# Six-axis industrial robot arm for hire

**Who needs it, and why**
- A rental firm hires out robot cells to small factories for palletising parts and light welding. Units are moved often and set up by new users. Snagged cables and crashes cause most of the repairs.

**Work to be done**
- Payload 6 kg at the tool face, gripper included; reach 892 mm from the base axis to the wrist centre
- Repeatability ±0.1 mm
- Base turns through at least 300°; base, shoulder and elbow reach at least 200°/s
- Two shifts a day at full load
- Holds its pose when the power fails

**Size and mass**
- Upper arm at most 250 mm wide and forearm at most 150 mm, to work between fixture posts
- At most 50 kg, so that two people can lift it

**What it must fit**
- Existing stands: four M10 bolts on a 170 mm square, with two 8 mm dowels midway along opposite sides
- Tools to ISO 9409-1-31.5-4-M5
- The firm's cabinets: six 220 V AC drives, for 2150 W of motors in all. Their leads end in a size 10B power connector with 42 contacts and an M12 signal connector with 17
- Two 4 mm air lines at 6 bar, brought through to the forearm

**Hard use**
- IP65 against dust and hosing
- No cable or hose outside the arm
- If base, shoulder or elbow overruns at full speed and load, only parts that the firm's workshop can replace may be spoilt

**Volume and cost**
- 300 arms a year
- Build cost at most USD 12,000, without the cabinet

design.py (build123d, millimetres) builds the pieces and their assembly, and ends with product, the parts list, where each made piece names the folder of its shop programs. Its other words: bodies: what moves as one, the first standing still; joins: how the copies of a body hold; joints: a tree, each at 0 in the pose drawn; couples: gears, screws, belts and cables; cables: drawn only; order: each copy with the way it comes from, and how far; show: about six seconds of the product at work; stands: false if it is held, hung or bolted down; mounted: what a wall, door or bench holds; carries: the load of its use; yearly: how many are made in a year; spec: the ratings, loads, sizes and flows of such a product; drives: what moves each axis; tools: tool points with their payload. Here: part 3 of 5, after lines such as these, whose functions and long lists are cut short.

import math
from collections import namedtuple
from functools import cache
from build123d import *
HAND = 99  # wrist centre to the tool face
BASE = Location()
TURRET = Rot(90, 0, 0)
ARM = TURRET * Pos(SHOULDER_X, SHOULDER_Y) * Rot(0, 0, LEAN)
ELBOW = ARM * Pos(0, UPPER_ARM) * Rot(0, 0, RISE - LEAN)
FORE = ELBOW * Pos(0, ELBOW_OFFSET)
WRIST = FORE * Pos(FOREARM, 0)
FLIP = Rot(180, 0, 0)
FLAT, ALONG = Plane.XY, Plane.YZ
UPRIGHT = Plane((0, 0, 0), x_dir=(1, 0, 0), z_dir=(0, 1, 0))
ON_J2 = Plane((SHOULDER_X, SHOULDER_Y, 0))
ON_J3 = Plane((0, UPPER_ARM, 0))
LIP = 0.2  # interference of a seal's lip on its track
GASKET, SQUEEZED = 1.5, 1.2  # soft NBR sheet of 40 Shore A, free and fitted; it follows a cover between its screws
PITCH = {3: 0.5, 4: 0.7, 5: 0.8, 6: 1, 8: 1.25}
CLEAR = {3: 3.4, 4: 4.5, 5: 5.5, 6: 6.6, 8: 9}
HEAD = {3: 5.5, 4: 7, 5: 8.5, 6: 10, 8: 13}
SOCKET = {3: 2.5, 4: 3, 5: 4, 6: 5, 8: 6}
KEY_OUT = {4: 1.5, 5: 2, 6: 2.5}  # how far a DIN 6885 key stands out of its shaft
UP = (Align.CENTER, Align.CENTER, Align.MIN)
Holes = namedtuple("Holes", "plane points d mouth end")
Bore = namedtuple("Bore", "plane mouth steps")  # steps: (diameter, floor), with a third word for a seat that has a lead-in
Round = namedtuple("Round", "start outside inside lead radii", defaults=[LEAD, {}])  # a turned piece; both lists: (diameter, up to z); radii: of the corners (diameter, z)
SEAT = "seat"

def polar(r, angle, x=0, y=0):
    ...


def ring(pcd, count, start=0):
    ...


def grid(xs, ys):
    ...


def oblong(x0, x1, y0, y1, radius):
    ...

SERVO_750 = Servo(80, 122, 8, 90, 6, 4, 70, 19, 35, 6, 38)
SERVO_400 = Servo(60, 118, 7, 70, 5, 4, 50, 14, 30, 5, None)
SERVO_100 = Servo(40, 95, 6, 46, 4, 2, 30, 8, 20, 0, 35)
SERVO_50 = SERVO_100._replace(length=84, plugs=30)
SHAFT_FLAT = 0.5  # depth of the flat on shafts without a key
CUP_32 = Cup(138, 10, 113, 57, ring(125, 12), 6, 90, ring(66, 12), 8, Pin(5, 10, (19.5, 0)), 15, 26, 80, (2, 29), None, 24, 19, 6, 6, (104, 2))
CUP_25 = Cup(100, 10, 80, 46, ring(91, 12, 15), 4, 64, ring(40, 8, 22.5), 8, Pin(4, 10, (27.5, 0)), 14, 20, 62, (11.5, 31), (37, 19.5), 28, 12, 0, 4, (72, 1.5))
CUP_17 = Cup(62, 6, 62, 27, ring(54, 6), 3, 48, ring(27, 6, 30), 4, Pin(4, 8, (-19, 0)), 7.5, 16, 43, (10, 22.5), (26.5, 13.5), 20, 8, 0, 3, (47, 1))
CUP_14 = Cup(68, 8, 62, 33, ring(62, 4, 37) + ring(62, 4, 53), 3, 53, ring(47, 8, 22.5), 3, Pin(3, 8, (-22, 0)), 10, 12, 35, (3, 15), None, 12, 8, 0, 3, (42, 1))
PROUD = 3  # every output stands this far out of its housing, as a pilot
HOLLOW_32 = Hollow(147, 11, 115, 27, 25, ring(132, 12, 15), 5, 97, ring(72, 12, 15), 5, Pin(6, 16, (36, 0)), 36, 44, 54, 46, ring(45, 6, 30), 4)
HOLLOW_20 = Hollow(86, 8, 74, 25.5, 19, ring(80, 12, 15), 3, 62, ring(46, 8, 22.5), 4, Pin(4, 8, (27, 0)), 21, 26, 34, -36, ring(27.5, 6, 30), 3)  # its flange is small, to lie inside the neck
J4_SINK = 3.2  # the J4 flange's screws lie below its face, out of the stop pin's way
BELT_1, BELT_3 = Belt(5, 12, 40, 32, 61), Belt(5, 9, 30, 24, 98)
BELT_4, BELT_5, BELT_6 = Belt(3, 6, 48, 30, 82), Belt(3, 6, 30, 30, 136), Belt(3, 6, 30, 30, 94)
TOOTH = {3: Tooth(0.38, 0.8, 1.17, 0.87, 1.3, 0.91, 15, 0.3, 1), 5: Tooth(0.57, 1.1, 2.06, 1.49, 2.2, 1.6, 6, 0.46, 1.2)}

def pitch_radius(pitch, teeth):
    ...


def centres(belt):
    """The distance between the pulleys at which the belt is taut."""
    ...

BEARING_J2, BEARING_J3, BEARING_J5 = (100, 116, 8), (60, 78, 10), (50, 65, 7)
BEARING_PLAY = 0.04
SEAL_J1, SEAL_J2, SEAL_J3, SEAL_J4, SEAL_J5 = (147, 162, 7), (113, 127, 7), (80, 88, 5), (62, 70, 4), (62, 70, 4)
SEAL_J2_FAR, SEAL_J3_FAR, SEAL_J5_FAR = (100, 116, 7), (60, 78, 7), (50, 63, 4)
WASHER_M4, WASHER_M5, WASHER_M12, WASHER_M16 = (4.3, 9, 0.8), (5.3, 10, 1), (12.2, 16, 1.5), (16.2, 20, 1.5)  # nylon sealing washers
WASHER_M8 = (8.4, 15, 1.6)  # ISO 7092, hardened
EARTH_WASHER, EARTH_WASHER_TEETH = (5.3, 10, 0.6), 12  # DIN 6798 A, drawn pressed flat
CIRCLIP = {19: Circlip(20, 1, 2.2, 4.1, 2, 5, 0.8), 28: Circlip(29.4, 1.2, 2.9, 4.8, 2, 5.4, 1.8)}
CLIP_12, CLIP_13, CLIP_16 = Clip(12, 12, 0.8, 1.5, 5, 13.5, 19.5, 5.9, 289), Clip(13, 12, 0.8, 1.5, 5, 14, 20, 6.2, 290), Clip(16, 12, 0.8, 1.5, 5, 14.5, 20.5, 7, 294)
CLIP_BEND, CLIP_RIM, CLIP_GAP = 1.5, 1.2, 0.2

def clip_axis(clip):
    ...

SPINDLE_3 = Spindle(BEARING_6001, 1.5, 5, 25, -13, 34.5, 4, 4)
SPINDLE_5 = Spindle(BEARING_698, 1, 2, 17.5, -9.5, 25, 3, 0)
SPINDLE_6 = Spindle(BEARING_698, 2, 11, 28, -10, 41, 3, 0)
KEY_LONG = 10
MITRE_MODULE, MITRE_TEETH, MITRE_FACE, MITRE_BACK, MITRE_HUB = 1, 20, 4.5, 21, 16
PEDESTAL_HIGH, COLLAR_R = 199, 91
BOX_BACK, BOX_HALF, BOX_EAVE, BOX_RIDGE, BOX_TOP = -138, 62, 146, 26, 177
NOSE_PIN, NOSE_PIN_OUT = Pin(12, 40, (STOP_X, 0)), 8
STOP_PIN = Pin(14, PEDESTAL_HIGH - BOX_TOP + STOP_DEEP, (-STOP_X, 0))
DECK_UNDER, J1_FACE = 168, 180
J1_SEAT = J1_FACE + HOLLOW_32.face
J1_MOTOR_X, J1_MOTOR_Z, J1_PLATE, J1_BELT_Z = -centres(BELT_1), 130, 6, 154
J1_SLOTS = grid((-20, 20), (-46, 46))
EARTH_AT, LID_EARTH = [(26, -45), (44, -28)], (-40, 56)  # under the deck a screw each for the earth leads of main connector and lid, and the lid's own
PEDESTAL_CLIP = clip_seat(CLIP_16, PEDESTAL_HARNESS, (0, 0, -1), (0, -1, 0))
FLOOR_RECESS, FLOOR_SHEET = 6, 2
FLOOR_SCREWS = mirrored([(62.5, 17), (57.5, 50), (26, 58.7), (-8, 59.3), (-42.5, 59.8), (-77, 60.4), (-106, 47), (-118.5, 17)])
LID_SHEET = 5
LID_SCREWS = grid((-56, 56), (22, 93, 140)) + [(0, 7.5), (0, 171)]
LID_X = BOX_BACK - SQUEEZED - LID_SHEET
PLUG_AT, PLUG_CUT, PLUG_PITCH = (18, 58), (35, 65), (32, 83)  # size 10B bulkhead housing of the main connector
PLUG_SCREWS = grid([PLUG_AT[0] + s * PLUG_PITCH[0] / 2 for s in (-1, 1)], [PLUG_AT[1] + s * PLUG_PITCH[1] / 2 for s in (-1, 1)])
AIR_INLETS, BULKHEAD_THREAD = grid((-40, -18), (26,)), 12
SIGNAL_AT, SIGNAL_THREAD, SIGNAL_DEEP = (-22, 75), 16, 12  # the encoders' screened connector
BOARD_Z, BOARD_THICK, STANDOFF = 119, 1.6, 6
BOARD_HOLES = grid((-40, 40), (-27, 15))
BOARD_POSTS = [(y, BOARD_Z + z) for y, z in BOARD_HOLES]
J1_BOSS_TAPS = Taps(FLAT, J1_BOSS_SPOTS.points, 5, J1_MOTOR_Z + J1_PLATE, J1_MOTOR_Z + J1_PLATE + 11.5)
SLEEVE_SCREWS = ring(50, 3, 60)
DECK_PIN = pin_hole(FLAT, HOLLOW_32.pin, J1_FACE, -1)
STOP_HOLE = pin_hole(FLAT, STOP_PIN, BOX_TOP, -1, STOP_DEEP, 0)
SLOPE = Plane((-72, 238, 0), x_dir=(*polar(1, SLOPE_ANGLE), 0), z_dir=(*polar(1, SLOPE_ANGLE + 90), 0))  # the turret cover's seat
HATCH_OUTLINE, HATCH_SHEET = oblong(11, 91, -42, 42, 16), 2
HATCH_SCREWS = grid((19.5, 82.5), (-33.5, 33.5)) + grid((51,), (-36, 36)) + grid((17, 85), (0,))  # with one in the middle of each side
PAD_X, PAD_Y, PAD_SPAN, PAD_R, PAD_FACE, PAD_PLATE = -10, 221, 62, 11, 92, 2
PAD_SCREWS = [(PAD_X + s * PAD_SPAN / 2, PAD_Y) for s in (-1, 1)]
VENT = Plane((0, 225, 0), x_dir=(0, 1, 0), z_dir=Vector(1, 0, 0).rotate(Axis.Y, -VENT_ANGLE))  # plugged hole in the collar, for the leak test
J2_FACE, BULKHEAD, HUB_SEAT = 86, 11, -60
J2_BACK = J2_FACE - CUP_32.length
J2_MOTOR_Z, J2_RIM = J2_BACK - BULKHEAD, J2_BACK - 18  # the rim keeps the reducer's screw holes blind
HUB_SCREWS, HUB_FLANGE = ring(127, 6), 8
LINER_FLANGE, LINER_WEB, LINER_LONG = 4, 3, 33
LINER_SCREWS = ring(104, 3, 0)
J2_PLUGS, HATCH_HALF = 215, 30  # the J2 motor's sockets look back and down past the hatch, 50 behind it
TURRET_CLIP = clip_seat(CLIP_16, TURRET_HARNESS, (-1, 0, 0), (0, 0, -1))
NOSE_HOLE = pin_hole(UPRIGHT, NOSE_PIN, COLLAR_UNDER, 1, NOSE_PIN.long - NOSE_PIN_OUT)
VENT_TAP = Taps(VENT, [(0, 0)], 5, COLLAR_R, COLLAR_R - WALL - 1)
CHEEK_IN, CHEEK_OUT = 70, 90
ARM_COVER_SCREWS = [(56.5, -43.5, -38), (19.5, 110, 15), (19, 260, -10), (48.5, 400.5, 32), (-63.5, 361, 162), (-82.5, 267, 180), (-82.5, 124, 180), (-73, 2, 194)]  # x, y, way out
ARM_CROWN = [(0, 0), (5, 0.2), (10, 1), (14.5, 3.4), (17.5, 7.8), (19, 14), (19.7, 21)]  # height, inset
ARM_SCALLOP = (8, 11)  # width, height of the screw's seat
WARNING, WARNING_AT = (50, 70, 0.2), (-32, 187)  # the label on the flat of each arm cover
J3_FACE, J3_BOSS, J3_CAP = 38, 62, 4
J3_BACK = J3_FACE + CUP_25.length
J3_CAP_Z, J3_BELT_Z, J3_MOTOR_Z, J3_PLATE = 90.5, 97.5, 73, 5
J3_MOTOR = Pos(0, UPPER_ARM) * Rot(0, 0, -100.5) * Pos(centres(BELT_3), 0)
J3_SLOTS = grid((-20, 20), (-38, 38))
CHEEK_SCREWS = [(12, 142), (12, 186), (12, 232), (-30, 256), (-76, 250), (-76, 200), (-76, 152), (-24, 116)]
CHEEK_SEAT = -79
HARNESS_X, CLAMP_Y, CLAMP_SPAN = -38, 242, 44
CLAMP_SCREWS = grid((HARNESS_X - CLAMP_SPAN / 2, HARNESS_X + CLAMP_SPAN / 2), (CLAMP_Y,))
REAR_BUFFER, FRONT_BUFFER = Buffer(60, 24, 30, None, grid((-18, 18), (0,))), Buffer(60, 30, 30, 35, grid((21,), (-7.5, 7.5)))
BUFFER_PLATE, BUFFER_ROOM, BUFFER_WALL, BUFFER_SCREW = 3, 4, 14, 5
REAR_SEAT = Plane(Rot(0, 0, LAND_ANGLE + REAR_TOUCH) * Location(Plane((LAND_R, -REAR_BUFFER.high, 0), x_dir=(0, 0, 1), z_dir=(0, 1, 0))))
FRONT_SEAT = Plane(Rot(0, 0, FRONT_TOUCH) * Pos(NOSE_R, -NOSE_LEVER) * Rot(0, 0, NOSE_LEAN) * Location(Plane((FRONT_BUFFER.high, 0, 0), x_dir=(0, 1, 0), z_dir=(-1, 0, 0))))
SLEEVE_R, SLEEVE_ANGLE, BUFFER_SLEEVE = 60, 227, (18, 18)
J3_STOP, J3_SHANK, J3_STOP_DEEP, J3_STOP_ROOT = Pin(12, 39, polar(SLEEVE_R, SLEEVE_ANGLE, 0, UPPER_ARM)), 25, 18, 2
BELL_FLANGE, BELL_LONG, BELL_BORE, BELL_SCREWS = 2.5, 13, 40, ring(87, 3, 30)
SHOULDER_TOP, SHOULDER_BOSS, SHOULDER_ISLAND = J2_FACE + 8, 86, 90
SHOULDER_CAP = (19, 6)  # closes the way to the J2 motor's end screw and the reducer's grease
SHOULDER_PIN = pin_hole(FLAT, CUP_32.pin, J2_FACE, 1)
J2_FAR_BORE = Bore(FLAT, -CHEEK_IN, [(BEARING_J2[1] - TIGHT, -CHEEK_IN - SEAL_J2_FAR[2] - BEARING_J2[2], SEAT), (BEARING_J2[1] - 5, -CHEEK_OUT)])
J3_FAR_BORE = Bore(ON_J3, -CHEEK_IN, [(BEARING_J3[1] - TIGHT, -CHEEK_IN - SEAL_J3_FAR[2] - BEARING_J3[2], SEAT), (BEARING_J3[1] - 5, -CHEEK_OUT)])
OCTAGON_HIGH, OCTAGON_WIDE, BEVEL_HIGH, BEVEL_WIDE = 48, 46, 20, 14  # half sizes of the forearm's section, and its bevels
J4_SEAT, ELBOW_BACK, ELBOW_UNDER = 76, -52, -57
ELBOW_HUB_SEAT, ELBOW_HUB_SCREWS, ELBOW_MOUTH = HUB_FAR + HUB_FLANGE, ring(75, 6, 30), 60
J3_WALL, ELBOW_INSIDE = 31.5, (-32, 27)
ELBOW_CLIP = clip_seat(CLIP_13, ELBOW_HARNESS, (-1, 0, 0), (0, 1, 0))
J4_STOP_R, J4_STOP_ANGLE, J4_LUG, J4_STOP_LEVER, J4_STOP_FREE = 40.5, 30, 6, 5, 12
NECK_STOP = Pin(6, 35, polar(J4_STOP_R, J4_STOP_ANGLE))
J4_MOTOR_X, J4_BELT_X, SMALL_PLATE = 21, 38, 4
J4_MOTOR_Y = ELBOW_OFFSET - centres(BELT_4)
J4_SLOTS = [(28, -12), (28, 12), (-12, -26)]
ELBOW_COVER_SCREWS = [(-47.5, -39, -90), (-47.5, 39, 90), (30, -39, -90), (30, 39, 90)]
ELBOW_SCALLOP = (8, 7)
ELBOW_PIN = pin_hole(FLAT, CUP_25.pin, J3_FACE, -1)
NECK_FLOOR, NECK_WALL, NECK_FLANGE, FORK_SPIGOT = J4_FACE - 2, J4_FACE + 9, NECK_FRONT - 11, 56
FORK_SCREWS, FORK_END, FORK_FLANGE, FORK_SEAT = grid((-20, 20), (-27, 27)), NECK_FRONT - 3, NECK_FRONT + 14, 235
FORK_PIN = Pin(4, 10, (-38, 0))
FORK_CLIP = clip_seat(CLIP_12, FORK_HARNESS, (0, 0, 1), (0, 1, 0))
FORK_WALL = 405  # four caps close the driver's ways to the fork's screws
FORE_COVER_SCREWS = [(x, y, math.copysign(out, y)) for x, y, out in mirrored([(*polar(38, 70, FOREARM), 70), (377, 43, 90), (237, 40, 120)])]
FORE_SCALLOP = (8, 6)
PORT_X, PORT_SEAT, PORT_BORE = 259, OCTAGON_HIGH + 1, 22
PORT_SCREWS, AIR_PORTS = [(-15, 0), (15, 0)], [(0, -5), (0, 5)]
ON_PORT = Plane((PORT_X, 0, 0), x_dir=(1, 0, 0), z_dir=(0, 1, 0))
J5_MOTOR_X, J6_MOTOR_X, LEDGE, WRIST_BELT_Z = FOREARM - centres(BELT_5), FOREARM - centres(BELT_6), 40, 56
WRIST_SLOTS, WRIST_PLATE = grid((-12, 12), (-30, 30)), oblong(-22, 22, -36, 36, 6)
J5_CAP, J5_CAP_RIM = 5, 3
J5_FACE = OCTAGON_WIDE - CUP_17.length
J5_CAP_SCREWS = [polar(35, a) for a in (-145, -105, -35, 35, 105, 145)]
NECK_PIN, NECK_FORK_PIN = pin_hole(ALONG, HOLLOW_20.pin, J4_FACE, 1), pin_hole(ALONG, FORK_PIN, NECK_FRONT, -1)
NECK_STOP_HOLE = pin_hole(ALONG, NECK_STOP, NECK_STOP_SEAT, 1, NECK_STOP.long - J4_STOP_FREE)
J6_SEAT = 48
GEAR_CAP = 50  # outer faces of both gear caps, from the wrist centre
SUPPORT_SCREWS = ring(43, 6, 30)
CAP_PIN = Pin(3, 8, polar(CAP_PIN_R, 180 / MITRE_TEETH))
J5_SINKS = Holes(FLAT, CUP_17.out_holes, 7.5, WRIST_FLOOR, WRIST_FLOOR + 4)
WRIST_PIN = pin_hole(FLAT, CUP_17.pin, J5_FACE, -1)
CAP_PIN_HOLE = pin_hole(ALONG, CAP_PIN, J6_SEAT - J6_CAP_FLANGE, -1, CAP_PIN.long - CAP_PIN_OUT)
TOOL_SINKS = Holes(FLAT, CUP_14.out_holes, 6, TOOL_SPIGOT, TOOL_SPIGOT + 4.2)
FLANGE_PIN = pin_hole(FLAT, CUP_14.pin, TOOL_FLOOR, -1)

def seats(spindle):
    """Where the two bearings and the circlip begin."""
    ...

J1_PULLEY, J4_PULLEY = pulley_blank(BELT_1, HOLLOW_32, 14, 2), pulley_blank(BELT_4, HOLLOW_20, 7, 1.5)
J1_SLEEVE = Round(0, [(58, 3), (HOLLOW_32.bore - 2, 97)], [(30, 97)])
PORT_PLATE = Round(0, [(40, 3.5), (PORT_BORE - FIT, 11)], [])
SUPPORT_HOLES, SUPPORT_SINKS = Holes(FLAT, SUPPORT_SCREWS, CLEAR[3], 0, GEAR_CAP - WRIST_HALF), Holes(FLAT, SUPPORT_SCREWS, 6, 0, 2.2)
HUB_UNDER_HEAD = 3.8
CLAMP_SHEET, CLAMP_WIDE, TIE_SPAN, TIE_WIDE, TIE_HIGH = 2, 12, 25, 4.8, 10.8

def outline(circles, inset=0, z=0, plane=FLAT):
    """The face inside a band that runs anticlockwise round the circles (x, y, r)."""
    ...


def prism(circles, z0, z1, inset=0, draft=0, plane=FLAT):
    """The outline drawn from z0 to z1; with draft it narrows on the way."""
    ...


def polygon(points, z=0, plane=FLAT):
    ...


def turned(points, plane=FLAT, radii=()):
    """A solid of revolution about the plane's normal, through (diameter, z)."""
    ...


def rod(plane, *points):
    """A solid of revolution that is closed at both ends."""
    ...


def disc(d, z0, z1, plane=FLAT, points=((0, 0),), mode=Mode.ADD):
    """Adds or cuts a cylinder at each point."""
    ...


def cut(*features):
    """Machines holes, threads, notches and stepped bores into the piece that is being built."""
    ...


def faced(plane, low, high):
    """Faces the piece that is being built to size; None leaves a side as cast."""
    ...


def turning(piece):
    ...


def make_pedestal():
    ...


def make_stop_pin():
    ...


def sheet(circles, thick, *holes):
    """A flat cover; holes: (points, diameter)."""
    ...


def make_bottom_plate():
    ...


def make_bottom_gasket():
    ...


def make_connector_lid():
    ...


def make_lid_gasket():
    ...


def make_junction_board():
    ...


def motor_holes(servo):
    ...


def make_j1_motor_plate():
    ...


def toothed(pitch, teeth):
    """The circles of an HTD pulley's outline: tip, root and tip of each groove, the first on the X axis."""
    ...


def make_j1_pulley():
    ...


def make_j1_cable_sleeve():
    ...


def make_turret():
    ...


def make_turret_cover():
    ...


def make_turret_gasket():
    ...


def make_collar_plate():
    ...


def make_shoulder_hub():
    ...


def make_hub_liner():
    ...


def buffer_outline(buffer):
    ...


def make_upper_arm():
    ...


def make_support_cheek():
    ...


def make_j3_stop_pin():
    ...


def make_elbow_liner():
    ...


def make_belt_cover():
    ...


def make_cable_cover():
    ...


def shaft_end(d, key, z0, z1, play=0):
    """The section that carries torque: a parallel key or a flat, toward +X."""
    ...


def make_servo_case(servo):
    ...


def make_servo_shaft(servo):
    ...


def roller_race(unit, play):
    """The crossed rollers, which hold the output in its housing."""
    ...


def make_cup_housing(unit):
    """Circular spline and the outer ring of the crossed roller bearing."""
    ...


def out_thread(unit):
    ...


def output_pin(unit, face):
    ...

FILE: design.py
def make_cup_output(unit):
    """Flexspline and output flange."""
    back = unit.length - unit.disc
    with BuildPart() as part:
        add(turning(Round(unit.wave[0] + 2, [(unit.teeth + 1.4, back), (unit.out, unit.length)], [(unit.teeth, back), (unit.centre, unit.length)])))
        add(roller_race(unit, 0))
        disc(unit.out_screw, unit.length - out_thread(unit), unit.length, points=unit.out_holes, mode=Mode.SUBTRACT)
        cut(output_pin(unit, unit.length))
    return part.part


def make_wave_generator(unit):
    low, high = unit.wave
    cam = low + 0.6 * (high - low)
    with BuildPart() as part:
        add(turning(Round(low + 2 * bool(unit.key), [(unit.teeth - 0.4, cam), (unit.centre - 2 if unit.dish else unit.bore + 10, high)], [unit.dish, (0, high)] if unit.dish else [])))
        add(shaft_end(unit.bore, unit.key, low, unit.tip, 0.1), mode=Mode.SUBTRACT)
        disc(CLEAR[unit.end_screw], low, high, mode=Mode.SUBTRACT)
    return part.part


def make_hollow_housing(unit):
    front, spline = unit.face - PROUD, 0.7 * unit.body
    with BuildPart() as part:
        add(turning(Round(-unit.depth, [(unit.body, 0), (unit.flange, unit.thick), (unit.body, front)], [(unit.shaft + 0.2, 9 - unit.depth), (spline + 2, 2), (unit.out + 0.5, front)])))
        disc(CLEAR[unit.screw], 0, unit.thick, points=unit.holes, mode=Mode.SUBTRACT)
        if unit is HOLLOW_32:
            disc(3, -unit.depth, 6 - unit.depth, points=SLEEVE_SCREWS, mode=Mode.SUBTRACT)
        else:
            lug = oblong(unit.body / 2 - 2, unit.flange / 2 - 0.2, -J4_LUG / 2, J4_LUG / 2, 0.3)
            add(prism(lug, unit.thick - 1, front, plane=FLAT.rotated((0, 0, J4_STOP_ANGLE + 180))))
            cut(Holes(FLAT, unit.holes, 5.8, unit.thick, unit.thick - J4_SINK), Bore(FLAT, front, [(SEAL_J4[1], front - SEAL_J4[2], SEAT)]))
    return part.part


def make_hollow_output(unit):
    spline = 0.7 * unit.body
    with BuildPart() as part:
        add(turning(Round(10 - unit.depth, [(spline + 1.4, 2.3), (unit.out, unit.face)], [(spline, 2.3), (unit.shaft + 0.2, unit.face)])))
        disc(unit.out_screw, unit.face - out_thread(unit), unit.face, points=unit.out_holes, mode=Mode.SUBTRACT)
        cut(output_pin(unit, unit.face))
    return part.part


def hub_thread(unit):
    return unit.hub_end, unit.hub_end - math.copysign(2 * unit.hub_screw + 0.5, unit.hub_end)


def make_hollow_input(unit):
    """The hollow shaft with its wave generator, and a hub for the pulley at one end."""
    cam = [(unit.shaft, 10 - unit.depth), (0.7 * unit.body - 0.4, 20 - unit.depth)]
    if unit.hub_end > 0:
        blank = Round(1 - unit.depth, [*cam, (unit.shaft, unit.face + 0.5), (unit.hub, unit.hub_end)], [(unit.bore, unit.hub_end)])
    else:
        blank = Round(unit.hub_end, [(unit.hub, -unit.depth - 0.4), *cam, (unit.shaft, unit.face - 1)], [(unit.bore, unit.face - 1)])
    with BuildPart() as part:
        add(turning(blank))
        disc(unit.hub_screw, *hub_thread(unit), points=unit.hub_holes, mode=Mode.SUBTRACT)
    return part.part


def make_belt(belt):
    """Round the driven pulley at the origin and the motor's pulley on +X; a tooth lies at the driven end. Its teeth are polygons"""
    tooth, span = TOOTH[belt.pitch], centres(belt)
    r1, r2 = pitch_radius(belt.pitch, belt.driven), pitch_radius(belt.pitch, belt.driver)
    lean = math.asin((r1 - r2) / span)
    wrap, run, half = r1 * (math.pi / 2 + lean), span * math.cos(lean), belt.pitch * belt.teeth / 2

    def point(s, out):
        side, s = (1, abs(s)) if 0 <= s <= half else (-1, min(abs(s), 2 * half - s))
        if s < wrap:
            return -(r1 + out) * math.cos(s / r1), side * (r1 + out) * math.sin(s / r1)
        if s < wrap + run:
            return (r1 + out) * math.sin(lean) + (s - wrap) * math.cos(lean), side * ((r1 + out) * math.cos(lean) - (s - wrap) * math.sin(lean))
        return span + (r2 + out) * math.cos((half - s) / r2), side * (r2 + out) * math.sin((half - s) / r2)

    flank = [(-tooth.nose, 0), *[polar(tooth.nose, angle, 0, tooth.high - tooth.nose) for angle in (160, 115, 65, 20)], (tooth.nose, 0)]
    teeth = [point(k * belt.pitch + along, -tooth.land - deep) for k in range(belt.teeth) for along, deep in flank]
    back = outline([(0, 0, r1 + tooth.back), (span, 0, r2 + tooth.back)], z=-belt.wide / 2)
    with BuildPart() as part:
        extrude(Face(back.outer_wire(), [polygon(teeth, -belt.wide / 2).outer_wire()]), amount=belt.wide, dir=(0, 0, 1))
    return part.part


Pulley = namedtuple("Pulley", "pitch teeth wide bore key screw")
PULLEY_1 = Pulley(BELT_1.pitch, BELT_1.driver, BELT_1.wide, SERVO_750.shaft, SERVO_750.key, 4)
PULLEY_3 = Pulley(BELT_3.pitch, BELT_3.driver, BELT_3.wide, SERVO_400.shaft, SERVO_400.key, 4)
PULLEY_3_INPUT = Pulley(BELT_3.pitch, BELT_3.driven, BELT_3.wide, CUP_25.bore, SPINDLE_3.key, 4)
PULLEY_SMALL = Pulley(BELT_5.pitch, BELT_5.driver, BELT_5.wide, SERVO_100.shaft, 0, 3)
PLUG_FLANGE, PLUG_THICK, PLUG_DEEP = (43, 93), 4, 10
PLUG_GASKET, PLUG_SQUEEZED = 1, 0.8  # the main connector's own gasket, free and fitted
SET_SCREW = {3: 4, 4: 6}  # thread: length
MITRE_SCREW_Z = MITRE_BACK - 4


def pulley_radius(pulley):
    return pitch_radius(pulley.pitch, pulley.teeth) - TOOTH[pulley.pitch].land


def grip(pulley):
    """How far from the axis the set screw bears: on the key or on the flat."""
    return pulley.bore / 2 + KEY_OUT.get(pulley.key, -SHAFT_FLAT)


@cache
def make_pulley(pulley):
    r, face, rim = pulley_radius(pulley), pulley.wide / 2 + 0.5, TOOTH[pulley.pitch].rim
    with BuildPart() as part:
        extrude(outline(toothed(pulley.pitch, pulley.teeth), z=-face), amount=2 * face, dir=(0, 0, 1))
        for side in (1, -1):
            disc(2 * r + 4, side * face, side * (face + rim))
        add(shaft_end(pulley.bore, pulley.key, -10, 10, 0.1), mode=Mode.SUBTRACT)
        disc(pulley.screw, 0, r + 1, ALONG, mode=Mode.SUBTRACT)
    return part.part


@cache
def make_mitre_gear():
    """The apex of its pitch cone is the origin."""
    m, r, lean = MITRE_MODULE, MITRE_MODULE * MITRE_TEETH / 2, math.sqrt(0.5)
    small = 1 - MITRE_FACE * lean / r
    tip, root = (2 * (r + m * lean), r - m * lean), (2 * (r - 1.4 * m * lean), r + 1.4 * m * lean)
    flank = [(-1.25, 0.42), (-0.6, 0.62), (0, 0.83), (0.5, 1.08), (1.1, 1.48)]  # height over the pitch cone, half the gap
    gap = [Vector(r + h * m * lean, side * w * m, r - h * m * lean) for side, rows in ((1, flank), (-1, flank[::-1])) for h, w in rows]
    with BuildPart() as part:
        add(rod(FLAT, (root[0] * small, root[1] * small), (tip[0] * small, tip[1] * small), tip, root, (MITRE_HUB, root[1] + 1), (MITRE_HUB, MITRE_BACK)))
        with PolarLocations(0, MITRE_TEETH):
            add(Solid.make_loft([Wire.make_polygon([p * scale for p in gap]) for scale in (0.6, 1.08)], True), mode=Mode.SUBTRACT)
        add(shaft_end(SPINDLE_6.bearing[0], 0, 0, MITRE_BACK, 0.1), mode=Mode.SUBTRACT)
        disc(3, 0, MITRE_HUB, ALONG, [(0, MITRE_SCREW_Z)], Mode.SUBTRACT)
    return part.part


def raceway(bearing, play):
    """The groove in the inner ring, in which the balls hold the rings together."""
    d, outer, wide = bearing
    return [(d + part * (outer - d) + play, along * wide) for part, along in ((0.32, 0.3), (0.22, 0.5), (0.32, 0.7))]


@cache
def make_inner_ring(bearing):
    d, outer, wide = bearing
    with BuildPart() as part:
        add(turned([(d, 0), (d + 0.32 * (outer - d), 0), *raceway(bearing, 0), (d + 0.32 * (outer - d), wide), (d, wide)]))
    return part.part


@cache
def make_outer_ring(bearing):
    """With its balls and seals."""
    d, outer, wide = bearing
    lip, land = d + 0.32 * (outer - d) + BEARING_PLAY, outer - 0.32 * (outer - d)
    with BuildPart() as part:
        add(turned([(lip, 0.3), (land, 0.3), (land, 0), (outer, 0), (outer, wide), (land, wide), (land, wide - 0.3), (lip, wide - 0.3), *raceway(bearing, BEARING_PLAY)[::-1]]))
    return part.part


def make_lip_seal(seal):
    d, outer, wide = seal
    step = (outer - d) / 8
    with BuildPart() as part:
        add(turned([(d + step, 0), (outer, 0), (outer, wide), (outer - 2 * step, wide), (outer - 2 * step, 0.3 * wide), (d + 3 * step, 0.3 * wide), (d + 3 * step, 0.95 * wide), (d - LIP, 0.8 * wide), (d - LIP, 0.65 * wide)]))
    return part.part


def make_oring(bore, cord):
    with BuildPart() as part:
        Torus((bore + cord) / 2, cord / 2)
    return part.part

@cache
def make_circlip(bore):
    """Sprung into its groove, with its lugs and the holes for the pliers."""
    clip = CIRCLIP[bore]
    outer = clip.groove / 2
    reach, across = outer - clip.lug + clip.hole, clip.gap / 2 + clip.hole
    turn = math.degrees(math.asin(across / reach))
    with BuildPart() as part:
        with BuildSketch() as flat:
            Circle(outer + clip.wide)
            with Locations((0, -0.2 * clip.wide)):
                Circle(outer - 0.8 * clip.wide, mode=Mode.SUBTRACT)
            with Locations(Rot(0, 0, turn)), Locations((-clip.gap / 4, -outer)):
                Rectangle(2 * clip.hole + clip.gap / 2, 2 * clip.lug)
            mirror(about=Plane.YZ)
            Circle(outer, mode=Mode.INTERSECT)
            Rectangle(clip.gap, 2 * outer, align=(Align.CENTER, Align.MAX), mode=Mode.SUBTRACT)
            fillet(flat.vertices(), 0.2 * clip.wide)
            with Locations(*[polar(reach, side * turn - 90) for side in (-1, 1)]):
                Circle(clip.hole / 2, mode=Mode.SUBTRACT)
        extrude(amount=clip.thick)
    return part.part


@cache
def make_screw(standard, size, length):
    """The head bears on z = 0; set screws end there."""
    shank = [(size - 1.2 * PITCH[size], -length), (size, 0.6 * PITCH[size] - length)]
    head = {"ISO4762": [(size, 0), (HEAD[size], 0), (HEAD[size], 0.9 * size), (HEAD[size] - 0.2 * size, size)],
            "ISO7380": [(size, 0), (1.9 * size, 0), (1.9 * size, 0.08 * size), (1.5 * size, 0.35 * size), (0.9 * size, 0.55 * size)],
            "ISO4026": [(size, 0)]}[standard]
    key = {"ISO4762": SOCKET[size], "ISO4026": size / 2}.get(standard, 0.63 * size)
    with BuildPart() as part:
        add(rod(FLAT, *shank, *head))
        with BuildSketch(FLAT.offset(head[-1][1])):
            RegularPolygon(key / 2, 6, major_radius=False)
        extrude(amount=-0.5 * size, mode=Mode.SUBTRACT)
    return part.part


def make_cable_tie():
    """Through both holes of a cable clamp and round the harness."""
    loop, half = oblong(-TIE_SPAN / 2 + 0.6, TIE_SPAN / 2 - 0.6, 0, TIE_HIGH, 0.8), TIE_WIDE / 2
    with BuildPart() as part:
        add(prism(loop, -half, half, -1.2, plane=UPRIGHT))
        add(prism(loop, -half, half, plane=UPRIGHT), mode=Mode.SUBTRACT)
        with Locations((0, 0, 0.3)):
            Box(8, 8, 5.5, align=UP)
    return part.part


@cache
def make_clip_band(clip):
    axis, upper = clip_axis(clip), 1.5 * clip.band + CLIP_GAP
    loop, bend = axis - clip.band / 2, CLIP_BEND + clip.band / 2
    fall = math.degrees(math.asin((axis - upper - bend) / (loop + bend)))
    knee = polar(loop + bend, fall)[0]
    with BuildPart() as part:
        with BuildLine(Plane.XZ) as path:
            Line((clip.end, clip.band / 2), (0, clip.band / 2))
            CenterArc((0, axis), loop, -90, -270 - fall)
            CenterArc((knee, upper + bend), bend, 180 - fall, 90 + fall)
            Line((knee, upper), (clip.end, upper))
        with BuildSketch(Plane((clip.end, 0, clip.band / 2), x_dir=(0, 1, 0), z_dir=(-1, 0, 0))):
            Rectangle(clip.wide, clip.band)
        sweep(path=path.line)
        disc(clip.screw + 0.3, 0, upper + clip.band, points=[(clip.reach, 0)], mode=Mode.SUBTRACT)
        fillet(part.edges().filter_by(Axis.Z).group_by(Axis.X)[-1], 0.4 * clip.wide)
    return part.part


@cache
def make_clip_liner(clip):
    with BuildPart() as part:
        with BuildSketch(ALONG) as channel:
            with Locations((0, (clip.band + clip.liner - 0.8) / 2)):
                Rectangle(clip.wide + 2 * CLIP_RIM, clip.band + clip.liner + 0.8)
            with Locations((0, clip.band / 2)):
                Rectangle(clip.wide + 0.1, clip.band + 0.1, mode=Mode.SUBTRACT)
            with Locations((0, -0.5)):
                Rectangle(clip.wide - 4, 1.2, mode=Mode.SUBTRACT)
        extrude(amount=clip.run)
        revolve(channel.sketch, axis=Axis((0, 0, clip_axis(clip)), (0, 1, 0)), revolution_arc=clip.arc)
        faced(FLAT, 0, None)
    return part.part


def make_pin(pin):
    with BuildPart() as part:
        add(turning(Round(0, [(pin.d, pin.long)], [], 0.1 * pin.d)))
    return part.part


def make_key(size):
    with BuildPart() as part:
        with BuildSketch():
            SlotOverall(KEY_LONG, size)
        extrude(amount=size)
        chamfer(part.edges().filter_by(Plane.XY), 0.2)
    return part.part


def make_buffer(buffer):
    with BuildPart() as part:
        add(prism(buffer_outline(buffer), BUFFER_PLATE, buffer.high))
        if buffer.crown:
            disc(2 * buffer.crown, -buffer.wide, buffer.wide, UPRIGHT, [(0, buffer.crown - buffer.high)], Mode.INTERSECT)
        else:
            fillet(part.faces().sort_by(Axis.Z)[-1].edges(), 2)
        disc(HEAD[BUFFER_SCREW] + 1, BUFFER_PLATE, buffer.high, points=buffer.holes, mode=Mode.SUBTRACT)
    return part.part


def make_buffer_plate(buffer):
    return sheet(buffer_outline(buffer), BUFFER_PLATE, (buffer.holes, CLEAR[BUFFER_SCREW]))


def make_warning_label():
    wide, high, thick = WARNING
    return sheet(oblong(-wide / 2, wide / 2, -high / 2, high / 2, 3), thick)


def make_buffer_sleeve():
    d, long = BUFFER_SLEEVE
    with BuildPart() as part:
        add(turning(Round(0, [(d, long)], [(J3_STOP.d - LIP, long)])))
    return part.part


def make_end_cap(d, wide):
    with BuildPart() as part:
        add(turning(Round(0, [(d, wide)], [(d - 4, wide - 2), (0, wide)])))
    return part.part


def make_washer(bore, outside, thick):
    with BuildPart() as part:
        disc(outside, 0, thick)
        disc(bore, 0, thick, mode=Mode.SUBTRACT)
    return part.part


def make_earth_washer():
    bore, outside, thick = EARTH_WASHER
    with BuildPart() as part:
        add(make_washer(bore, outside, thick))
        with PolarLocations(outside / 2, EARTH_WASHER_TEETH):
            Box(2, 0.4, thick, align=UP, mode=Mode.SUBTRACT)
    return part.part


RING_TERMINAL_HOLE = 5.3  # hole in the ring
RING_TERMINAL_B = 9.5  # ring's outer diameter
RING_TERMINAL_T = 0.8  # ring thickness
RING_TERMINAL_F = 7.3  # from the stud's axis to the sleeve
RING_TERMINAL_H = 10.5  # sleeve length
RING_TERMINAL_BARREL = 4.0  # barrel's outer diameter; its bore is BARREL - 2 T
RING_TERMINAL_BARRELL = 4.8  # barrel length
RING_TERMINAL_SLEEVE = 4.9  # sleeve diameter before crimping


def make_ring_terminal_terminal():
    with BuildPart() as terminal:
        with BuildSketch():
            Circle(RING_TERMINAL_B / 2)
            with Locations((RING_TERMINAL_F / 2 - 0.1, 0)):
                Rectangle(RING_TERMINAL_F - 0.2, 0.85 * RING_TERMINAL_BARREL)  # the neck, which runs into the barrel
            Circle(RING_TERMINAL_HOLE / 2, mode=Mode.SUBTRACT)
        extrude(amount=RING_TERMINAL_T)
        with BuildSketch(Plane.YZ.offset(RING_TERMINAL_F - 0.8)):
            with Locations((0, RING_TERMINAL_BARREL / 2)):
                Circle(RING_TERMINAL_BARREL / 2)
                Circle(RING_TERMINAL_BARREL / 2 - RING_TERMINAL_T, mode=Mode.SUBTRACT)
        extrude(amount=RING_TERMINAL_BARRELL)
    return terminal.part


def make_ring_terminal_sleeve():
    with BuildPart() as sleeve:
        with BuildSketch(Plane.YZ.offset(RING_TERMINAL_F)):
            with Locations((0, RING_TERMINAL_BARREL / 2)):
                Circle(RING_TERMINAL_SLEEVE / 2)
                Circle(RING_TERMINAL_BARREL / 2 + 0.03, mode=Mode.SUBTRACT)
        extrude(amount=RING_TERMINAL_H)
        fillet(sleeve.edges().filter_by(GeomType.CIRCLE).group_by(Axis.X)[-1].sort_by(SortBy.RADIUS)[-1], 0.2)
    return sleeve.part


def make_connector_gasket():
    with BuildPart() as part:
        with BuildSketch():
            RectangleRounded(*PLUG_FLANGE, 4)
            RectangleRounded(*PLUG_CUT, 3, mode=Mode.SUBTRACT)
            with GridLocations(*PLUG_PITCH, 2, 2):
                Circle(CLEAR[4] / 2, mode=Mode.SUBTRACT)
        extrude(amount=PLUG_GASKET)
    return part.part


def make_main_connector():
    """Bulkhead housing with its pin insert and two locking studs; it stands out along +z."""
    with BuildPart() as part:
        with BuildSketch():
            RectangleRounded(*PLUG_FLANGE, 4)
        extrude(amount=PLUG_THICK)
        add(prism(oblong(-19, 19, -36, 36, 5), PLUG_THICK, 26))
        add(prism(oblong(-16.5, 16.5, -33.5, 33.5, 3), 12, 26), mode=Mode.SUBTRACT)
        add(prism(oblong(-16.5, 16.5, -31.5, 31.5, 3), -PLUG_DEEP - PLUG_SQUEEZED, 0))
        disc(1.6, 12, 22, points=grid([5 * k - 12.5 for k in range(6)], range(-24, 25, 8)))
        for side in (1, -1):
            disc(5, side * 18, side * 22, ALONG, [(0, 17)])
        disc(CLEAR[4], 0, PLUG_THICK, points=[(y - PLUG_AT[0], z - PLUG_AT[1]) for y, z in PLUG_SCREWS], mode=Mode.SUBTRACT)
    return part.part


def hexagon(across, z0, z1):
    with BuildSketch(FLAT.offset(z0)) as section:
        RegularPolygon(across / 2, 6, major_radius=False)
    extrude(section.sketch, amount=z1 - z0)


def make_bulkhead_fitting():
    with BuildPart() as part:
        hexagon(16, 0, 4)
        add(rod(FLAT, (BULKHEAD_THREAD, -13), (BULKHEAD_THREAD, 1), (11, 1), (11, 13), (9, 13), (9, 15)))
        disc(4.1, -13, 15, mode=Mode.SUBTRACT)
    return part.part


def make_signal_connector():
    """An M12 panel plug with 17 pins; it stands out along +z."""
    with BuildPart() as part:
        hexagon(SIGNAL_THREAD + 4, 0, 4)
        add(rod(FLAT, (SIGNAL_THREAD, -SIGNAL_DEEP), (SIGNAL_THREAD, 1), (12, 1), (12, 15), (11, 15.5)))
        disc(9, 6, 15.5, mode=Mode.SUBTRACT)
        disc(0.6, 6, 12, points=ring(6.5, 11) + ring(3.5, 5) + [(0, 0)])
    return part.part


def make_panel_nut(thread):
    with BuildPart() as part:
        hexagon(thread + 4, 0, 4)
        disc(thread, 0, 4, mode=Mode.SUBTRACT)
    return part.part


def make_air_fitting():
    with BuildPart() as part:
        add(rod(FLAT, (5, -4), (5, 0), (8, 0), (8, 11), (6.5, 11), (6.5, 13)))
        add(rod(FLAT, (2.5, -4), (2.5, 2), (4.1, 2), (4.1, 13)), mode=Mode.SUBTRACT)
    return part.part


def make_standoff():
    with BuildPart() as part:
        hexagon(5.5, 0, STANDOFF)
        disc(3, -LID_SHEET, 0)
        disc(3, 0.8, STANDOFF, mode=Mode.SUBTRACT)
    return part.part


# ================================================================ places
def at(frame, plane, z, x=0, y=0):
    return frame * Location(plane) * Pos(x, y, z)


BACKWARD = Rot(0, 0, 180)
J1_UNIT = Pos(0, 0, J1_SEAT) * FLIP
J1_BELT = Pos(0, 0, J1_BELT_Z) * BACKWARD
J1_SERVO = Pos(J1_MOTOR_X, 0, J1_MOTOR_Z)
J2_SERVO = at(TURRET, ON_J2, J2_MOTOR_Z) * Rot(0, 0, J2_PLUGS)
J2_WAVE = J2_SERVO * Pos(0, 0, BULKHEAD)
J3_SERVO = ARM * J3_MOTOR * Pos(0, 0, J3_MOTOR_Z)
J3_BELT = ARM * J3_MOTOR * Pos(-centres(BELT_3), 0, J3_BELT_Z)
J3_UNIT = at(ARM, ON_J3, J3_BACK) * FLIP
J3_SPINDLE = J3_BELT * Pos(0, 0, J3_CAP_Z - J3_BELT_Z) * FLIP
J3_WAVE = J3_SPINDLE * Pos(0, 0, J3_CAP_Z - J3_BACK)
J4_UNIT = at(FORE, ALONG, J4_SEAT)
J4_BELT = at(FORE, ALONG, J4_BELT_X) * BACKWARD
J4_SERVO = at(ELBOW, ALONG, J4_MOTOR_X, J4_MOTOR_Y)
J5_UNIT = WRIST * Pos(0, 0, OCTAGON_WIDE) * FLIP
J5_BELT = WRIST * Pos(0, 0, WRIST_BELT_Z) * BACKWARD
J5_SERVO = J5_BELT * Pos(centres(BELT_5), 0, LEDGE - WRIST_BELT_Z)
J5_SPINDLE = J5_BELT * Pos(0, 0, OCTAGON_WIDE + J5_CAP - WRIST_BELT_Z) * FLIP
J5_WAVE = J5_SPINDLE * Pos(0, 0, J5_CAP)
J6_BELT = WRIST * Pos(0, 0, -WRIST_BELT_Z) * FLIP * BACKWARD
J6_SERVO = J6_BELT * Pos(centres(BELT_6), 0, LEDGE - WRIST_BELT_Z)
CROSS_GEAR = J6_BELT * Pos(0, 0, -WRIST_BELT_Z)
CROSS_SPINDLE = CROSS_GEAR * Pos(0, 0, GEAR_CAP) * FLIP
J6_UNIT = at(WRIST, ALONG, J6_SEAT)
J6_GEAR = at(WRIST, ALONG, 0) * Rot(0, 0, 180 / MITRE_TEETH)
J6_SPINDLE = J6_GEAR * Pos(0, 0, GEAR_CAP) * FLIP
J6_WAVE = J6_GEAR * Pos(0, 0, J6_SEAT)
TOOL = at(WRIST, ALONG, HAND) * FLIP
LID = at(BASE, ALONG, LID_X)
CONNECTOR = LID * Pos(*PLUG_AT, -PLUG_SQUEEZED) * FLIP
EARTHS = [Pos(*p, J1_BOSS_TAPS.mouth) * FLIP * Rot(0, 0, turn) for p, turn in zip(EARTH_AT, (180, 75))] + [LID * Pos(*LID_EARTH, LID_SHEET + EARTH_WASHER[2])]
CLAMP = ARM * Pos(HARNESS_X, CLAMP_Y, -CHEEK_OUT)
BOARD = LID * Pos(0, BOARD_Z, LID_SHEET + STANDOFF)
SIGNAL = LID * Pos(*SIGNAL_AT, -WASHER_M16[2]) * FLIP
SHOULDER_HUB_AT, ELBOW_HUB_AT = at(TURRET, ON_J2, HUB_SEAT) * FLIP, ELBOW * Pos(0, 0, ELBOW_HUB_SEAT) * FLIP
LINER = SHOULDER_HUB_AT * Pos(0, 0, -LINER_FLANGE)
BELL = at(ARM, ON_J3, -CHEEK_OUT - BELL_FLANGE)
J3_STOP_AT = ARM * Pos(*J3_STOP.at, -CHEEK_IN - J3_STOP_DEEP)
REAR_BUFFER_AT, FRONT_BUFFER_AT = at(ARM, REAR_SEAT, 0), at(ARM, FRONT_SEAT, 0)
CAPS = [at(FORE, ALONG, FORK_WALL, *p) for p in FORK_SCREWS] + [ELBOW * Pos(0, 0, J3_FACE), WRIST * Pos(0, 0, J5_FACE)]
CLIPS = {"Turret": (at(TURRET, TURRET_CLIP, 0), CLIP_16), "Pedestal": (at(BASE, PEDESTAL_CLIP, 0), CLIP_16), "Elbow": (at(ELBOW, ELBOW_CLIP, 0), CLIP_13), "Fork": (at(FORE, FORK_CLIP, 0), CLIP_12)}
PORT = at(FORE, ON_PORT, PORT_SEAT + PORT_PLATE.outside[0][1]) * FLIP
NEAR_ARM, FAR_ARM = ARM * Pos(0, 0, CHEEK_OUT + SQUEEZED), ARM * Pos(0, 0, -CHEEK_OUT - SQUEEZED) * FLIP
WARNINGS = [side * Pos(WARNING_AT[0], y, ARM_CROWN[-1][0]) for side, y in ((NEAR_ARM, WARNING_AT[1]), (FAR_ARM, -WARNING_AT[1]))]
NEAR_FORE, FAR_FORE = FORE * Pos(0, 0, OCTAGON_WIDE + SQUEEZED), FORE * Pos(0, 0, -OCTAGON_WIDE - SQUEEZED) * FLIP
ELBOW_REAR = at(ELBOW, ALONG, ELBOW_BACK - SQUEEZED) * FLIP
UNDER = Pos(0, 0, -(SQUEEZED + GASKET) / 2)  # a gasket under its cover
SPINDLES = {"J3 input": (J3_SPINDLE, SPINDLE_3), "J5 input": (J5_SPINDLE, SPINDLE_5), "J6 cross shaft": (CROSS_SPINDLE, SPINDLE_6), "J6 input": (J6_SPINDLE, SPINDLE_6)}
PULLEYS = {"J1 motor": J1_BELT * Pos(centres(BELT_1), 0) * Rot(0, 0, 180 / BELT_1.driver), "J3 motor": J3_BELT * Pos(centres(BELT_3), 0), "J3 input": J3_BELT, "J4 motor": J4_BELT * Pos(centres(BELT_4), 0),
           "J5 motor": J5_BELT * Pos(centres(BELT_5), 0), "J5 input": J5_BELT, "J6 motor": J6_BELT * Pos(centres(BELT_6), 0), "J6 cross shaft": J6_BELT}
SMALL_PULLEYS = ["J4 motor", "J5 motor", "J5 input", "J6 motor", "J6 cross shaft"]
SMALL_SPINDLES = ["J5 input", "J6 cross shaft", "J6 input"]
OUT, IN = Location(), FLIP  # a screw's head looks along its frame's z, or against it

Screws = namedtuple("Screws", "body standard size length places")


def screws(body, size, length, frame, z, head, points=((0, 0),), standard="ISO4762"):
    return Screws(body, standard, size, length, [frame * Pos(p[0], p[1], z) * head for p in points])


def set_screw(body, frame, size, reach):
    return screws(body, size, SET_SCREW[size], frame * Location(ALONG), reach + SET_SCREW[size], OUT, standard="ISO4026")


def servo_screws(body, frame, servo, length):
    return screws(body, servo.screw, length, frame, -servo.flange, IN, motor_holes(servo))


def end_screw(body, frame, unit, length):
    return screws(body, unit.end_screw, length, frame, unit.wave[1], OUT)


def clip_screw(body, name, length):
    frame, clip = CLIPS[name]
    return screws(body, clip.screw, length, frame, 2 * clip.band + CLIP_GAP, OUT, [(clip.reach, 0)])


SCREWS = {
    "Deck screw": screws("pedestal", 5, 20, BASE, DECK_UNDER, IN, HOLLOW_32.out_holes),
    "J1 motor screw": servo_screws("pedestal", J1_SERVO, SERVO_750, 14),
    "J1 plate screw": screws("pedestal", 5, 16, J1_SERVO, 0, IN, J1_SLOTS),
    "Bottom screw": screws("pedestal", 4, 8, BASE, FLOOR_RECESS - SQUEEZED - FLOOR_SHEET, IN, FLOOR_SCREWS, "ISO7380"),
    "Lid screw": screws("pedestal", 4, 12, LID, 0, IN, LID_SCREWS, "ISO7380"),
    "Connector screw": screws("pedestal", 4, 10, LID, -PLUG_SQUEEZED - PLUG_THICK - WASHER_M4[2], IN, PLUG_SCREWS),
    "Earth screw": Screws("pedestal", "ISO4762", 5, 10, [place * Pos(0, 0, RING_TERMINAL_T) for place in EARTHS[:2]]),
    "Bonding screw": screws("pedestal", 5, 6, EARTHS[2], RING_TERMINAL_T, OUT),
    "Harness screw": clip_screw("pedestal", "Pedestal", 12),
    "Board screw": screws("pedestal", 3, 6, BOARD, BOARD_THICK, OUT, BOARD_HOLES),
    "J1 pulley screw": screws("J1 input", 4, 20, J1_BELT, -J1_PULLEY.outside[0][1] / 2, IN, HOLLOW_32.hub_holes),
    "J1 motor set screw": set_screw("J1 motor", PULLEYS["J1 motor"], 4, grip(PULLEY_1)),
    "J1 flange screw": screws("turret", 5, 20, J1_UNIT, HOLLOW_32.thick, OUT, HOLLOW_32.holes),
    "Sleeve screw": screws("turret", 3, 8, J1_UNIT, -HOLLOW_32.depth - J1_SLEEVE.outside[0][1], IN, SLEEVE_SCREWS),
    "Turret clip screw": clip_screw("turret", "Turret", 12),
    "Collar screw": screws("turret", 4, 8, TURRET, PAD_FACE + PAD_PLATE, OUT, PAD_SCREWS, "ISO7380"),
    "Turret cover screw": screws("turret", 4, 8, at(TURRET, SLOPE, 0), SQUEEZED + HATCH_SHEET, OUT, HATCH_SCREWS, "ISO7380"),
    "Collar plug screw": screws("turret", 5, 6, at(TURRET, VENT, 0), VENT_TAP.mouth + WASHER_M5[2], OUT, standard="ISO7380"),
    "J2 flange screw": screws("turret", 6, 20, at(TURRET, ON_J2, J2_BACK), CUP_32.thick, OUT, CUP_32.holes),
    "J2 motor screw": servo_screws("turret", J2_SERVO, SERVO_750, 16),
    "Hub screw": screws("turret", 4, 10, SHOULDER_HUB_AT, HUB_UNDER_HEAD, OUT, HUB_SCREWS),
    "Liner screw": screws("turret", 3, 10, LINER, 0, IN, LINER_SCREWS),
    "J2 shaft screw": end_screw("J2 motor", J2_WAVE, CUP_32, 16),
    "J2 output screw": screws("upper arm", CUP_32.out_screw, 20, ARM, SHOULDER_TOP + WASHER_M8[2], OUT, CUP_32.out_holes),
    "J3 flange screw": screws("upper arm", 4, 25, J3_UNIT, -J3_CAP, IN, CUP_25.holes),
    "J3 motor screw": servo_screws("upper arm", J3_SERVO, SERVO_400, 12),
    "J3 plate screw": screws("upper arm", 5, 12, J3_SERVO, J3_PLATE, OUT, J3_SLOTS),
    "Cheek screw": screws("upper arm", 6, 20, ARM, CHEEK_SEAT, IN, CHEEK_SCREWS),
    "Clamp screw": screws("upper arm", 4, 8, ARM, -CHEEK_OUT - CLAMP_SHEET, IN, CLAMP_SCREWS),
    "Elbow liner screw": screws("upper arm", 3, 8, BELL, 0, IN, BELL_SCREWS),
    "Rear buffer screw": screws("upper arm", BUFFER_SCREW, 10, REAR_BUFFER_AT, BUFFER_PLATE, OUT, REAR_BUFFER.holes),
    "Front buffer screw": screws("upper arm", BUFFER_SCREW, 10, FRONT_BUFFER_AT, BUFFER_PLATE, OUT, FRONT_BUFFER.holes),
    "Belt cover screw": screws("upper arm", 4, 20, NEAR_ARM, ARM_SCALLOP[1], OUT, ARM_COVER_SCREWS),
    "Cable cover screw": screws("upper arm", 4, 20, FAR_ARM * FLIP, -ARM_SCALLOP[1], IN, ARM_COVER_SCREWS),
    "J3 motor set screw": set_screw("J3 motor", PULLEYS["J3 motor"], 4, grip(PULLEY_3)),
    "J3 input set screw": set_screw("J3 input", J3_BELT, 4, grip(PULLEY_3_INPUT)),
    "J3 shaft screw": end_screw("J3 input", J3_WAVE, CUP_25, 10),
    "J3 output screw": screws("elbow", CUP_25.out_screw, 20, ELBOW, J3_WALL - WASHER_M8[2], IN, CUP_25.out_holes),
    "Elbow hub screw": screws("elbow", 4, 10, ELBOW_HUB_AT, HUB_UNDER_HEAD, OUT, ELBOW_HUB_SCREWS),
    "Elbow clip screw": clip_screw("elbow", "Elbow", 10),
    "J4 flange screw": screws("elbow", 3, 12, J4_UNIT, HOLLOW_20.thick - J4_SINK, OUT, HOLLOW_20.holes),
    "J4 motor screw": servo_screws("elbow", J4_SERVO, SERVO_100, 10),
    "J4 plate screw": screws("elbow", 4, 10, J4_SERVO, 0, IN, J4_SLOTS),
    "Elbow cover screw": screws("elbow", 4, 16, ELBOW_REAR, ELBOW_SCALLOP[1], OUT, ELBOW_COVER_SCREWS),
    "J4 pulley screw": screws("J4 input", 3, 10, J4_BELT, -J4_PULLEY.outside[0][1] / 2, IN, HOLLOW_20.hub_holes),
    "J4 output screw": screws("forearm", HOLLOW_20.out_screw, 16, at(FORE, ALONG, 0), NECK_WALL, OUT, HOLLOW_20.out_holes),
    "Fork screw": screws("forearm", 6, 55, at(FORE, ALONG, 0), FORK_SEAT, OUT, FORK_SCREWS),
    "Fork clip screw": clip_screw("forearm", "Fork", 10),
    "J5 reducer screw": screws("forearm", 3, 10, J5_UNIT, -J5_CAP, IN, CUP_17.holes),
    "J5 cap screw": screws("forearm", 3, 10, J5_UNIT, -J5_CAP_RIM, IN, J5_CAP_SCREWS),
    "J5 motor screw": servo_screws("forearm", J5_SERVO, SERVO_100, 10),
    "J6 motor screw": servo_screws("forearm", J6_SERVO, SERVO_50, 10),
    "J5 plate screw": screws("forearm", 4, 10, J5_SERVO, SMALL_PLATE, OUT, WRIST_SLOTS),
    "J6 plate screw": screws("forearm", 4, 10, J6_SERVO, SMALL_PLATE, OUT, WRIST_SLOTS),
    "J5 cover screw": screws("forearm", 3, 12, NEAR_FORE, FORE_SCALLOP[1], OUT, FORE_COVER_SCREWS),
    "J6 cover screw": screws("forearm", 3, 12, FAR_FORE, FORE_SCALLOP[1], OUT, FORE_COVER_SCREWS),
    "Port screw": screws("forearm", 3, 10, PORT, 0, IN, PORT_SCREWS),
    "J5 shaft screw": end_screw("J5 input", J5_WAVE, CUP_17, 8),
    "J5 output screw": screws("wrist", 4, 10, WRIST, J5_SINKS.end, IN, CUP_17.out_holes),
    "Support screw": screws("wrist", 3, 20, WRIST, SUPPORT_SINKS.end - GEAR_CAP, IN, SUPPORT_SCREWS),
    "J6 flange screw": screws("wrist", 3, 16, J6_UNIT, CUP_14.thick, OUT, CUP_14.holes),
    "J6 shaft screw": end_screw("J6 input", J6_WAVE, CUP_14, 8),
    "Cross gear set screw": set_screw("J6 cross shaft", CROSS_GEAR * Pos(0, 0, MITRE_SCREW_Z), 3, grip(PULLEY_SMALL)),
    "J6 gear set screw": set_screw("J6 input", J6_GEAR * Pos(0, 0, MITRE_SCREW_Z), 3, grip(PULLEY_SMALL)),
    "Tool flange screw": screws("flange", 3, 12, TOOL, TOOL_SINKS.end, IN, CUP_14.out_holes),
    **{f"{body} set screw": set_screw(body, PULLEYS[body], 3, grip(PULLEY_SMALL)) for body in SMALL_PULLEYS},
}

# Each pin is pressed to the floor of its hole in a made piece.
Pressed = namedtuple("Pressed", "body host pin place")


def pressed(body, host, pin, frame, hole):
    return Pressed(body, host, pin, at(frame, hole.plane, hole.end, *pin.at) * (OUT if hole.mouth > hole.end else IN))

PINS = {
    "J1 dowel": pressed("pedestal", "Pedestal", HOLLOW_32.pin, BASE, DECK_PIN),
    "Nose pin": pressed("turret", "Turret", NOSE_PIN, TURRET, NOSE_HOLE),
    "J2 dowel": pressed("upper arm", "Upper arm", CUP_32.pin, ARM, SHOULDER_PIN),
    "J3 dowel": pressed("elbow", "Elbow", CUP_25.pin, ELBOW, ELBOW_PIN),
    "J4 dowel": pressed("forearm", "Neck", HOLLOW_20.pin, FORE, NECK_PIN),
    "Neck stop pin": pressed("forearm", "Neck", NECK_STOP, FORE, NECK_STOP_HOLE),
    "Fork dowel": pressed("forearm", "Neck", FORK_PIN, FORE, NECK_FORK_PIN),
    "J5 dowel": pressed("wrist", "Wrist body", CUP_17.pin, WRIST, WRIST_PIN),
    "J6 cap dowel": pressed("wrist", "Wrist body", CAP_PIN, WRIST, CAP_PIN_HOLE),
    "J6 dowel": pressed("flange", "Tool flange", CUP_14.pin, TOOL, FLANGE_PIN),
}


def pinned(name):
    return PINS[name].place * make_pin(PINS[name].pin)


def placed(name):
    entry = SCREWS[name]
    return [place * make_screw(entry.standard, entry.size, entry.length) for place in entry.places]


def bearings(bodies):
    return [SPINDLES[body][0] * Pos(0, 0, z) for body in bodies for z in seats(SPINDLES[body][1])[:2]]


def circlip(body):
    frame, spindle = SPINDLES[body]
    return frame * Pos(0, 0, seats(spindle)[2]) * make_circlip(spindle.bearing[1])


def oring(frame, unit):
    return frame * Pos(0, 0, 0.28 * unit.oring[1]) * make_oring(*unit.oring)


def shaft_of(body, servo_place, servo):
    """A servo's shaft, with its key or flat under the pulley's set screw."""
    return Location(servo_place.position, PULLEYS[body].orientation) * make_servo_shaft(servo)


if __name__ == "__main__":
    assembly = Compound(children=[
        BASE * make_pedestal(),  # Pedestal-1
        Pos(*STOP_PIN.at, STOP_HOLE.end) * make_stop_pin(),  # Stop pin-1
        Pos(0, 0, FLOOR_RECESS - SQUEEZED - FLOOR_SHEET) * make_bottom_plate(),  # Bottom plate-1
        Pos(0, 0, FLOOR_RECESS) * UNDER * make_bottom_gasket(),  # Bottom gasket-1
        LID * make_connector_lid(),  # Connector lid-1
        at(BASE, ALONG, BOX_BACK) * UNDER * make_lid_gasket(),  # Lid gasket-1
        CONNECTOR * make_main_connector(),  # Main connector-1
        CONNECTOR * Pos(0, 0, -(PLUG_SQUEEZED + PLUG_GASKET) / 2) * make_connector_gasket(),  # Connector gasket-1
        *[place * FLIP * make_washer(*WASHER_M4) for place in SCREWS["Connector screw"].places],  # Connector washer
        *[place * make_ring_terminal_terminal() for place in EARTHS],  # Earth terminal
        *[place * make_ring_terminal_sleeve() for place in EARTHS],  # Earth terminal sleeve
        LID * Pos(*LID_EARTH, LID_SHEET) * make_earth_washer(),  # Earth washer-1
        *[LID * Pos(*p, -WASHER_M12[2]) * FLIP * make_bulkhead_fitting() for p in AIR_INLETS],  # Air inlet
        *[LID * Pos(*p) * FLIP * make_washer(*WASHER_M12) for p in AIR_INLETS],  # Air inlet washer
        *[LID * Pos(*p, LID_SHEET) * make_panel_nut(BULKHEAD_THREAD) for p in AIR_INLETS],  # Air inlet nut
        SIGNAL * make_signal_connector(),  # Signal connector-1
        LID * Pos(*SIGNAL_AT) * FLIP * make_washer(*WASHER_M16),  # Signal connector washer-1
        LID * Pos(*SIGNAL_AT, LID_SHEET) * make_panel_nut(SIGNAL_THREAD),  # Signal connector nut-1
        *[LID * Pos(*p, LID_SHEET) * make_standoff() for p in BOARD_POSTS],  # Standoff
        BOARD * make_junction_board(),  # Junction board-1
        Pos(0, 0, PEDESTAL_HIGH - SEAL_J1[2]) * make_lip_seal(SEAL_J1),  # J1 seal-1
        J1_UNIT * make_hollow_housing(HOLLOW_32),  # J1 circular spline-1
        J1_UNIT * make_hollow_output(HOLLOW_32),  # J1 flexspline-1
        J1_UNIT * make_hollow_input(HOLLOW_32),  # J1 wave generator-1
        J1_UNIT * Pos(0, 0, -HOLLOW_32.depth - J1_SLEEVE.outside[0][1]) * make_j1_cable_sleeve(),  # J1 cable sleeve-1
        J1_BELT * Pos(0, 0, -J1_PULLEY.outside[0][1] / 2) * make_j1_pulley(),  # J1 pulley-1
        J1_BELT * make_belt(BELT_1),  # J1 belt-1
        PULLEYS["J1 motor"] * make_pulley(PULLEY_1),  # J1 motor pulley-1
        J1_SERVO * make_j1_motor_plate(),  # J1 motor plate-1
        *[place * make_servo_case(SERVO_750) for place in (J1_SERVO * Rot(0, 0, 90), J2_SERVO)],  # Servo 750 W
        shaft_of("J1 motor", J1_SERVO, SERVO_750),  # Servo 750 W rotor-1
        J2_SERVO * make_servo_shaft(SERVO_750),  # Servo 750 W rotor-2
        TURRET * make_turret(),  # Turret-1
        at(TURRET, SLOPE, SQUEEZED) * make_turret_cover(),  # Turret cover-1
        at(TURRET, SLOPE, SQUEEZED) * UNDER * make_turret_gasket(),  # Turret gasket-1
        TURRET * Pos(PAD_X, PAD_Y, PAD_FACE) * make_collar_plate(),  # Collar plate-1
        at(TURRET, VENT, VENT_TAP.mouth) * make_washer(*WASHER_M5),  # Plug washer-1
        *[CLIPS[name][0] * make_clip_band(CLIP_16) for name in ("Turret", "Pedestal")],  # Large P-clip band
        *[CLIPS[name][0] * make_clip_liner(CLIP_16) for name in ("Turret", "Pedestal")],  # Large P-clip liner
        at(TURRET, ON_J2, J2_BACK) * make_cup_housing(CUP_32),  # J2 circular spline-1
        ARM * Pos(0, 0, J2_BACK) * make_cup_output(CUP_32),  # J2 flexspline-1
        J2_WAVE * make_wave_generator(CUP_32),  # J2 wave generator-1
        oring(at(TURRET, ON_J2, J2_BACK), CUP_32),  # J2 O-ring-1
        SHOULDER_HUB_AT * make_shoulder_hub(),  # Shoulder hub-1
        LINER * make_hub_liner(),  # Hub liner-1
        ARM * make_upper_arm(),  # Upper arm-1
        ARM * Pos(0, 0, SHOULDER_TOP - SHOULDER_CAP[1]) * make_end_cap(*SHOULDER_CAP),  # Shoulder cap-1
        ARM * make_support_cheek(),  # Support cheek-1
        REAR_BUFFER_AT * make_buffer(REAR_BUFFER),  # Buffer-1
        REAR_BUFFER_AT * make_buffer_plate(REAR_BUFFER),  # Buffer plate-1
        FRONT_BUFFER_AT * make_buffer(FRONT_BUFFER),  # Crowned buffer-1
        FRONT_BUFFER_AT * make_buffer_plate(FRONT_BUFFER),  # Crowned buffer plate-1
        J3_STOP_AT * make_j3_stop_pin(),  # J3 stop pin-1
        J3_STOP_AT * Pos(0, 0, J3_STOP_DEEP + J3_STOP_ROOT) * make_buffer_sleeve(),  # Buffer sleeve-1
        BELL * make_elbow_liner(),  # Elbow liner-1
        *[place * FLIP * make_washer(*WASHER_M8) for axis in ("J2", "J3") for place in SCREWS[f"{axis} output screw"].places],  # Output washer
        ARM * Pos(0, 0, CHEEK_IN) * make_lip_seal(SEAL_J2),  # J2 seal-1
        ARM * Pos(0, 0, -CHEEK_IN) * FLIP * make_lip_seal(SEAL_J2_FAR),  # J2 hub seal-1
        ARM * Pos(0, 0, J2_FAR_BORE.steps[0][1]) * make_inner_ring(BEARING_J2),  # J2 bearing inner ring-1
        ARM * Pos(0, 0, J2_FAR_BORE.steps[0][1]) * make_outer_ring(BEARING_J2),  # J2 bearing outer ring-1
        at(ARM, ON_J3, -CHEEK_IN) * FLIP * make_lip_seal(SEAL_J3_FAR),  # J3 journal seal-1
        at(ARM, ON_J3, J3_FAR_BORE.steps[0][1]) * make_inner_ring(BEARING_J3),  # J3 bearing inner ring-1
        at(ARM, ON_J3, J3_FAR_BORE.steps[0][1]) * make_outer_ring(BEARING_J3),  # J3 bearing outer ring-1
        NEAR_ARM * make_belt_cover(),  # Belt cover-1
        FAR_ARM * make_cable_cover(),  # Cable cover-1
        *[place * make_warning_label() for place in WARNINGS],  # Warning label
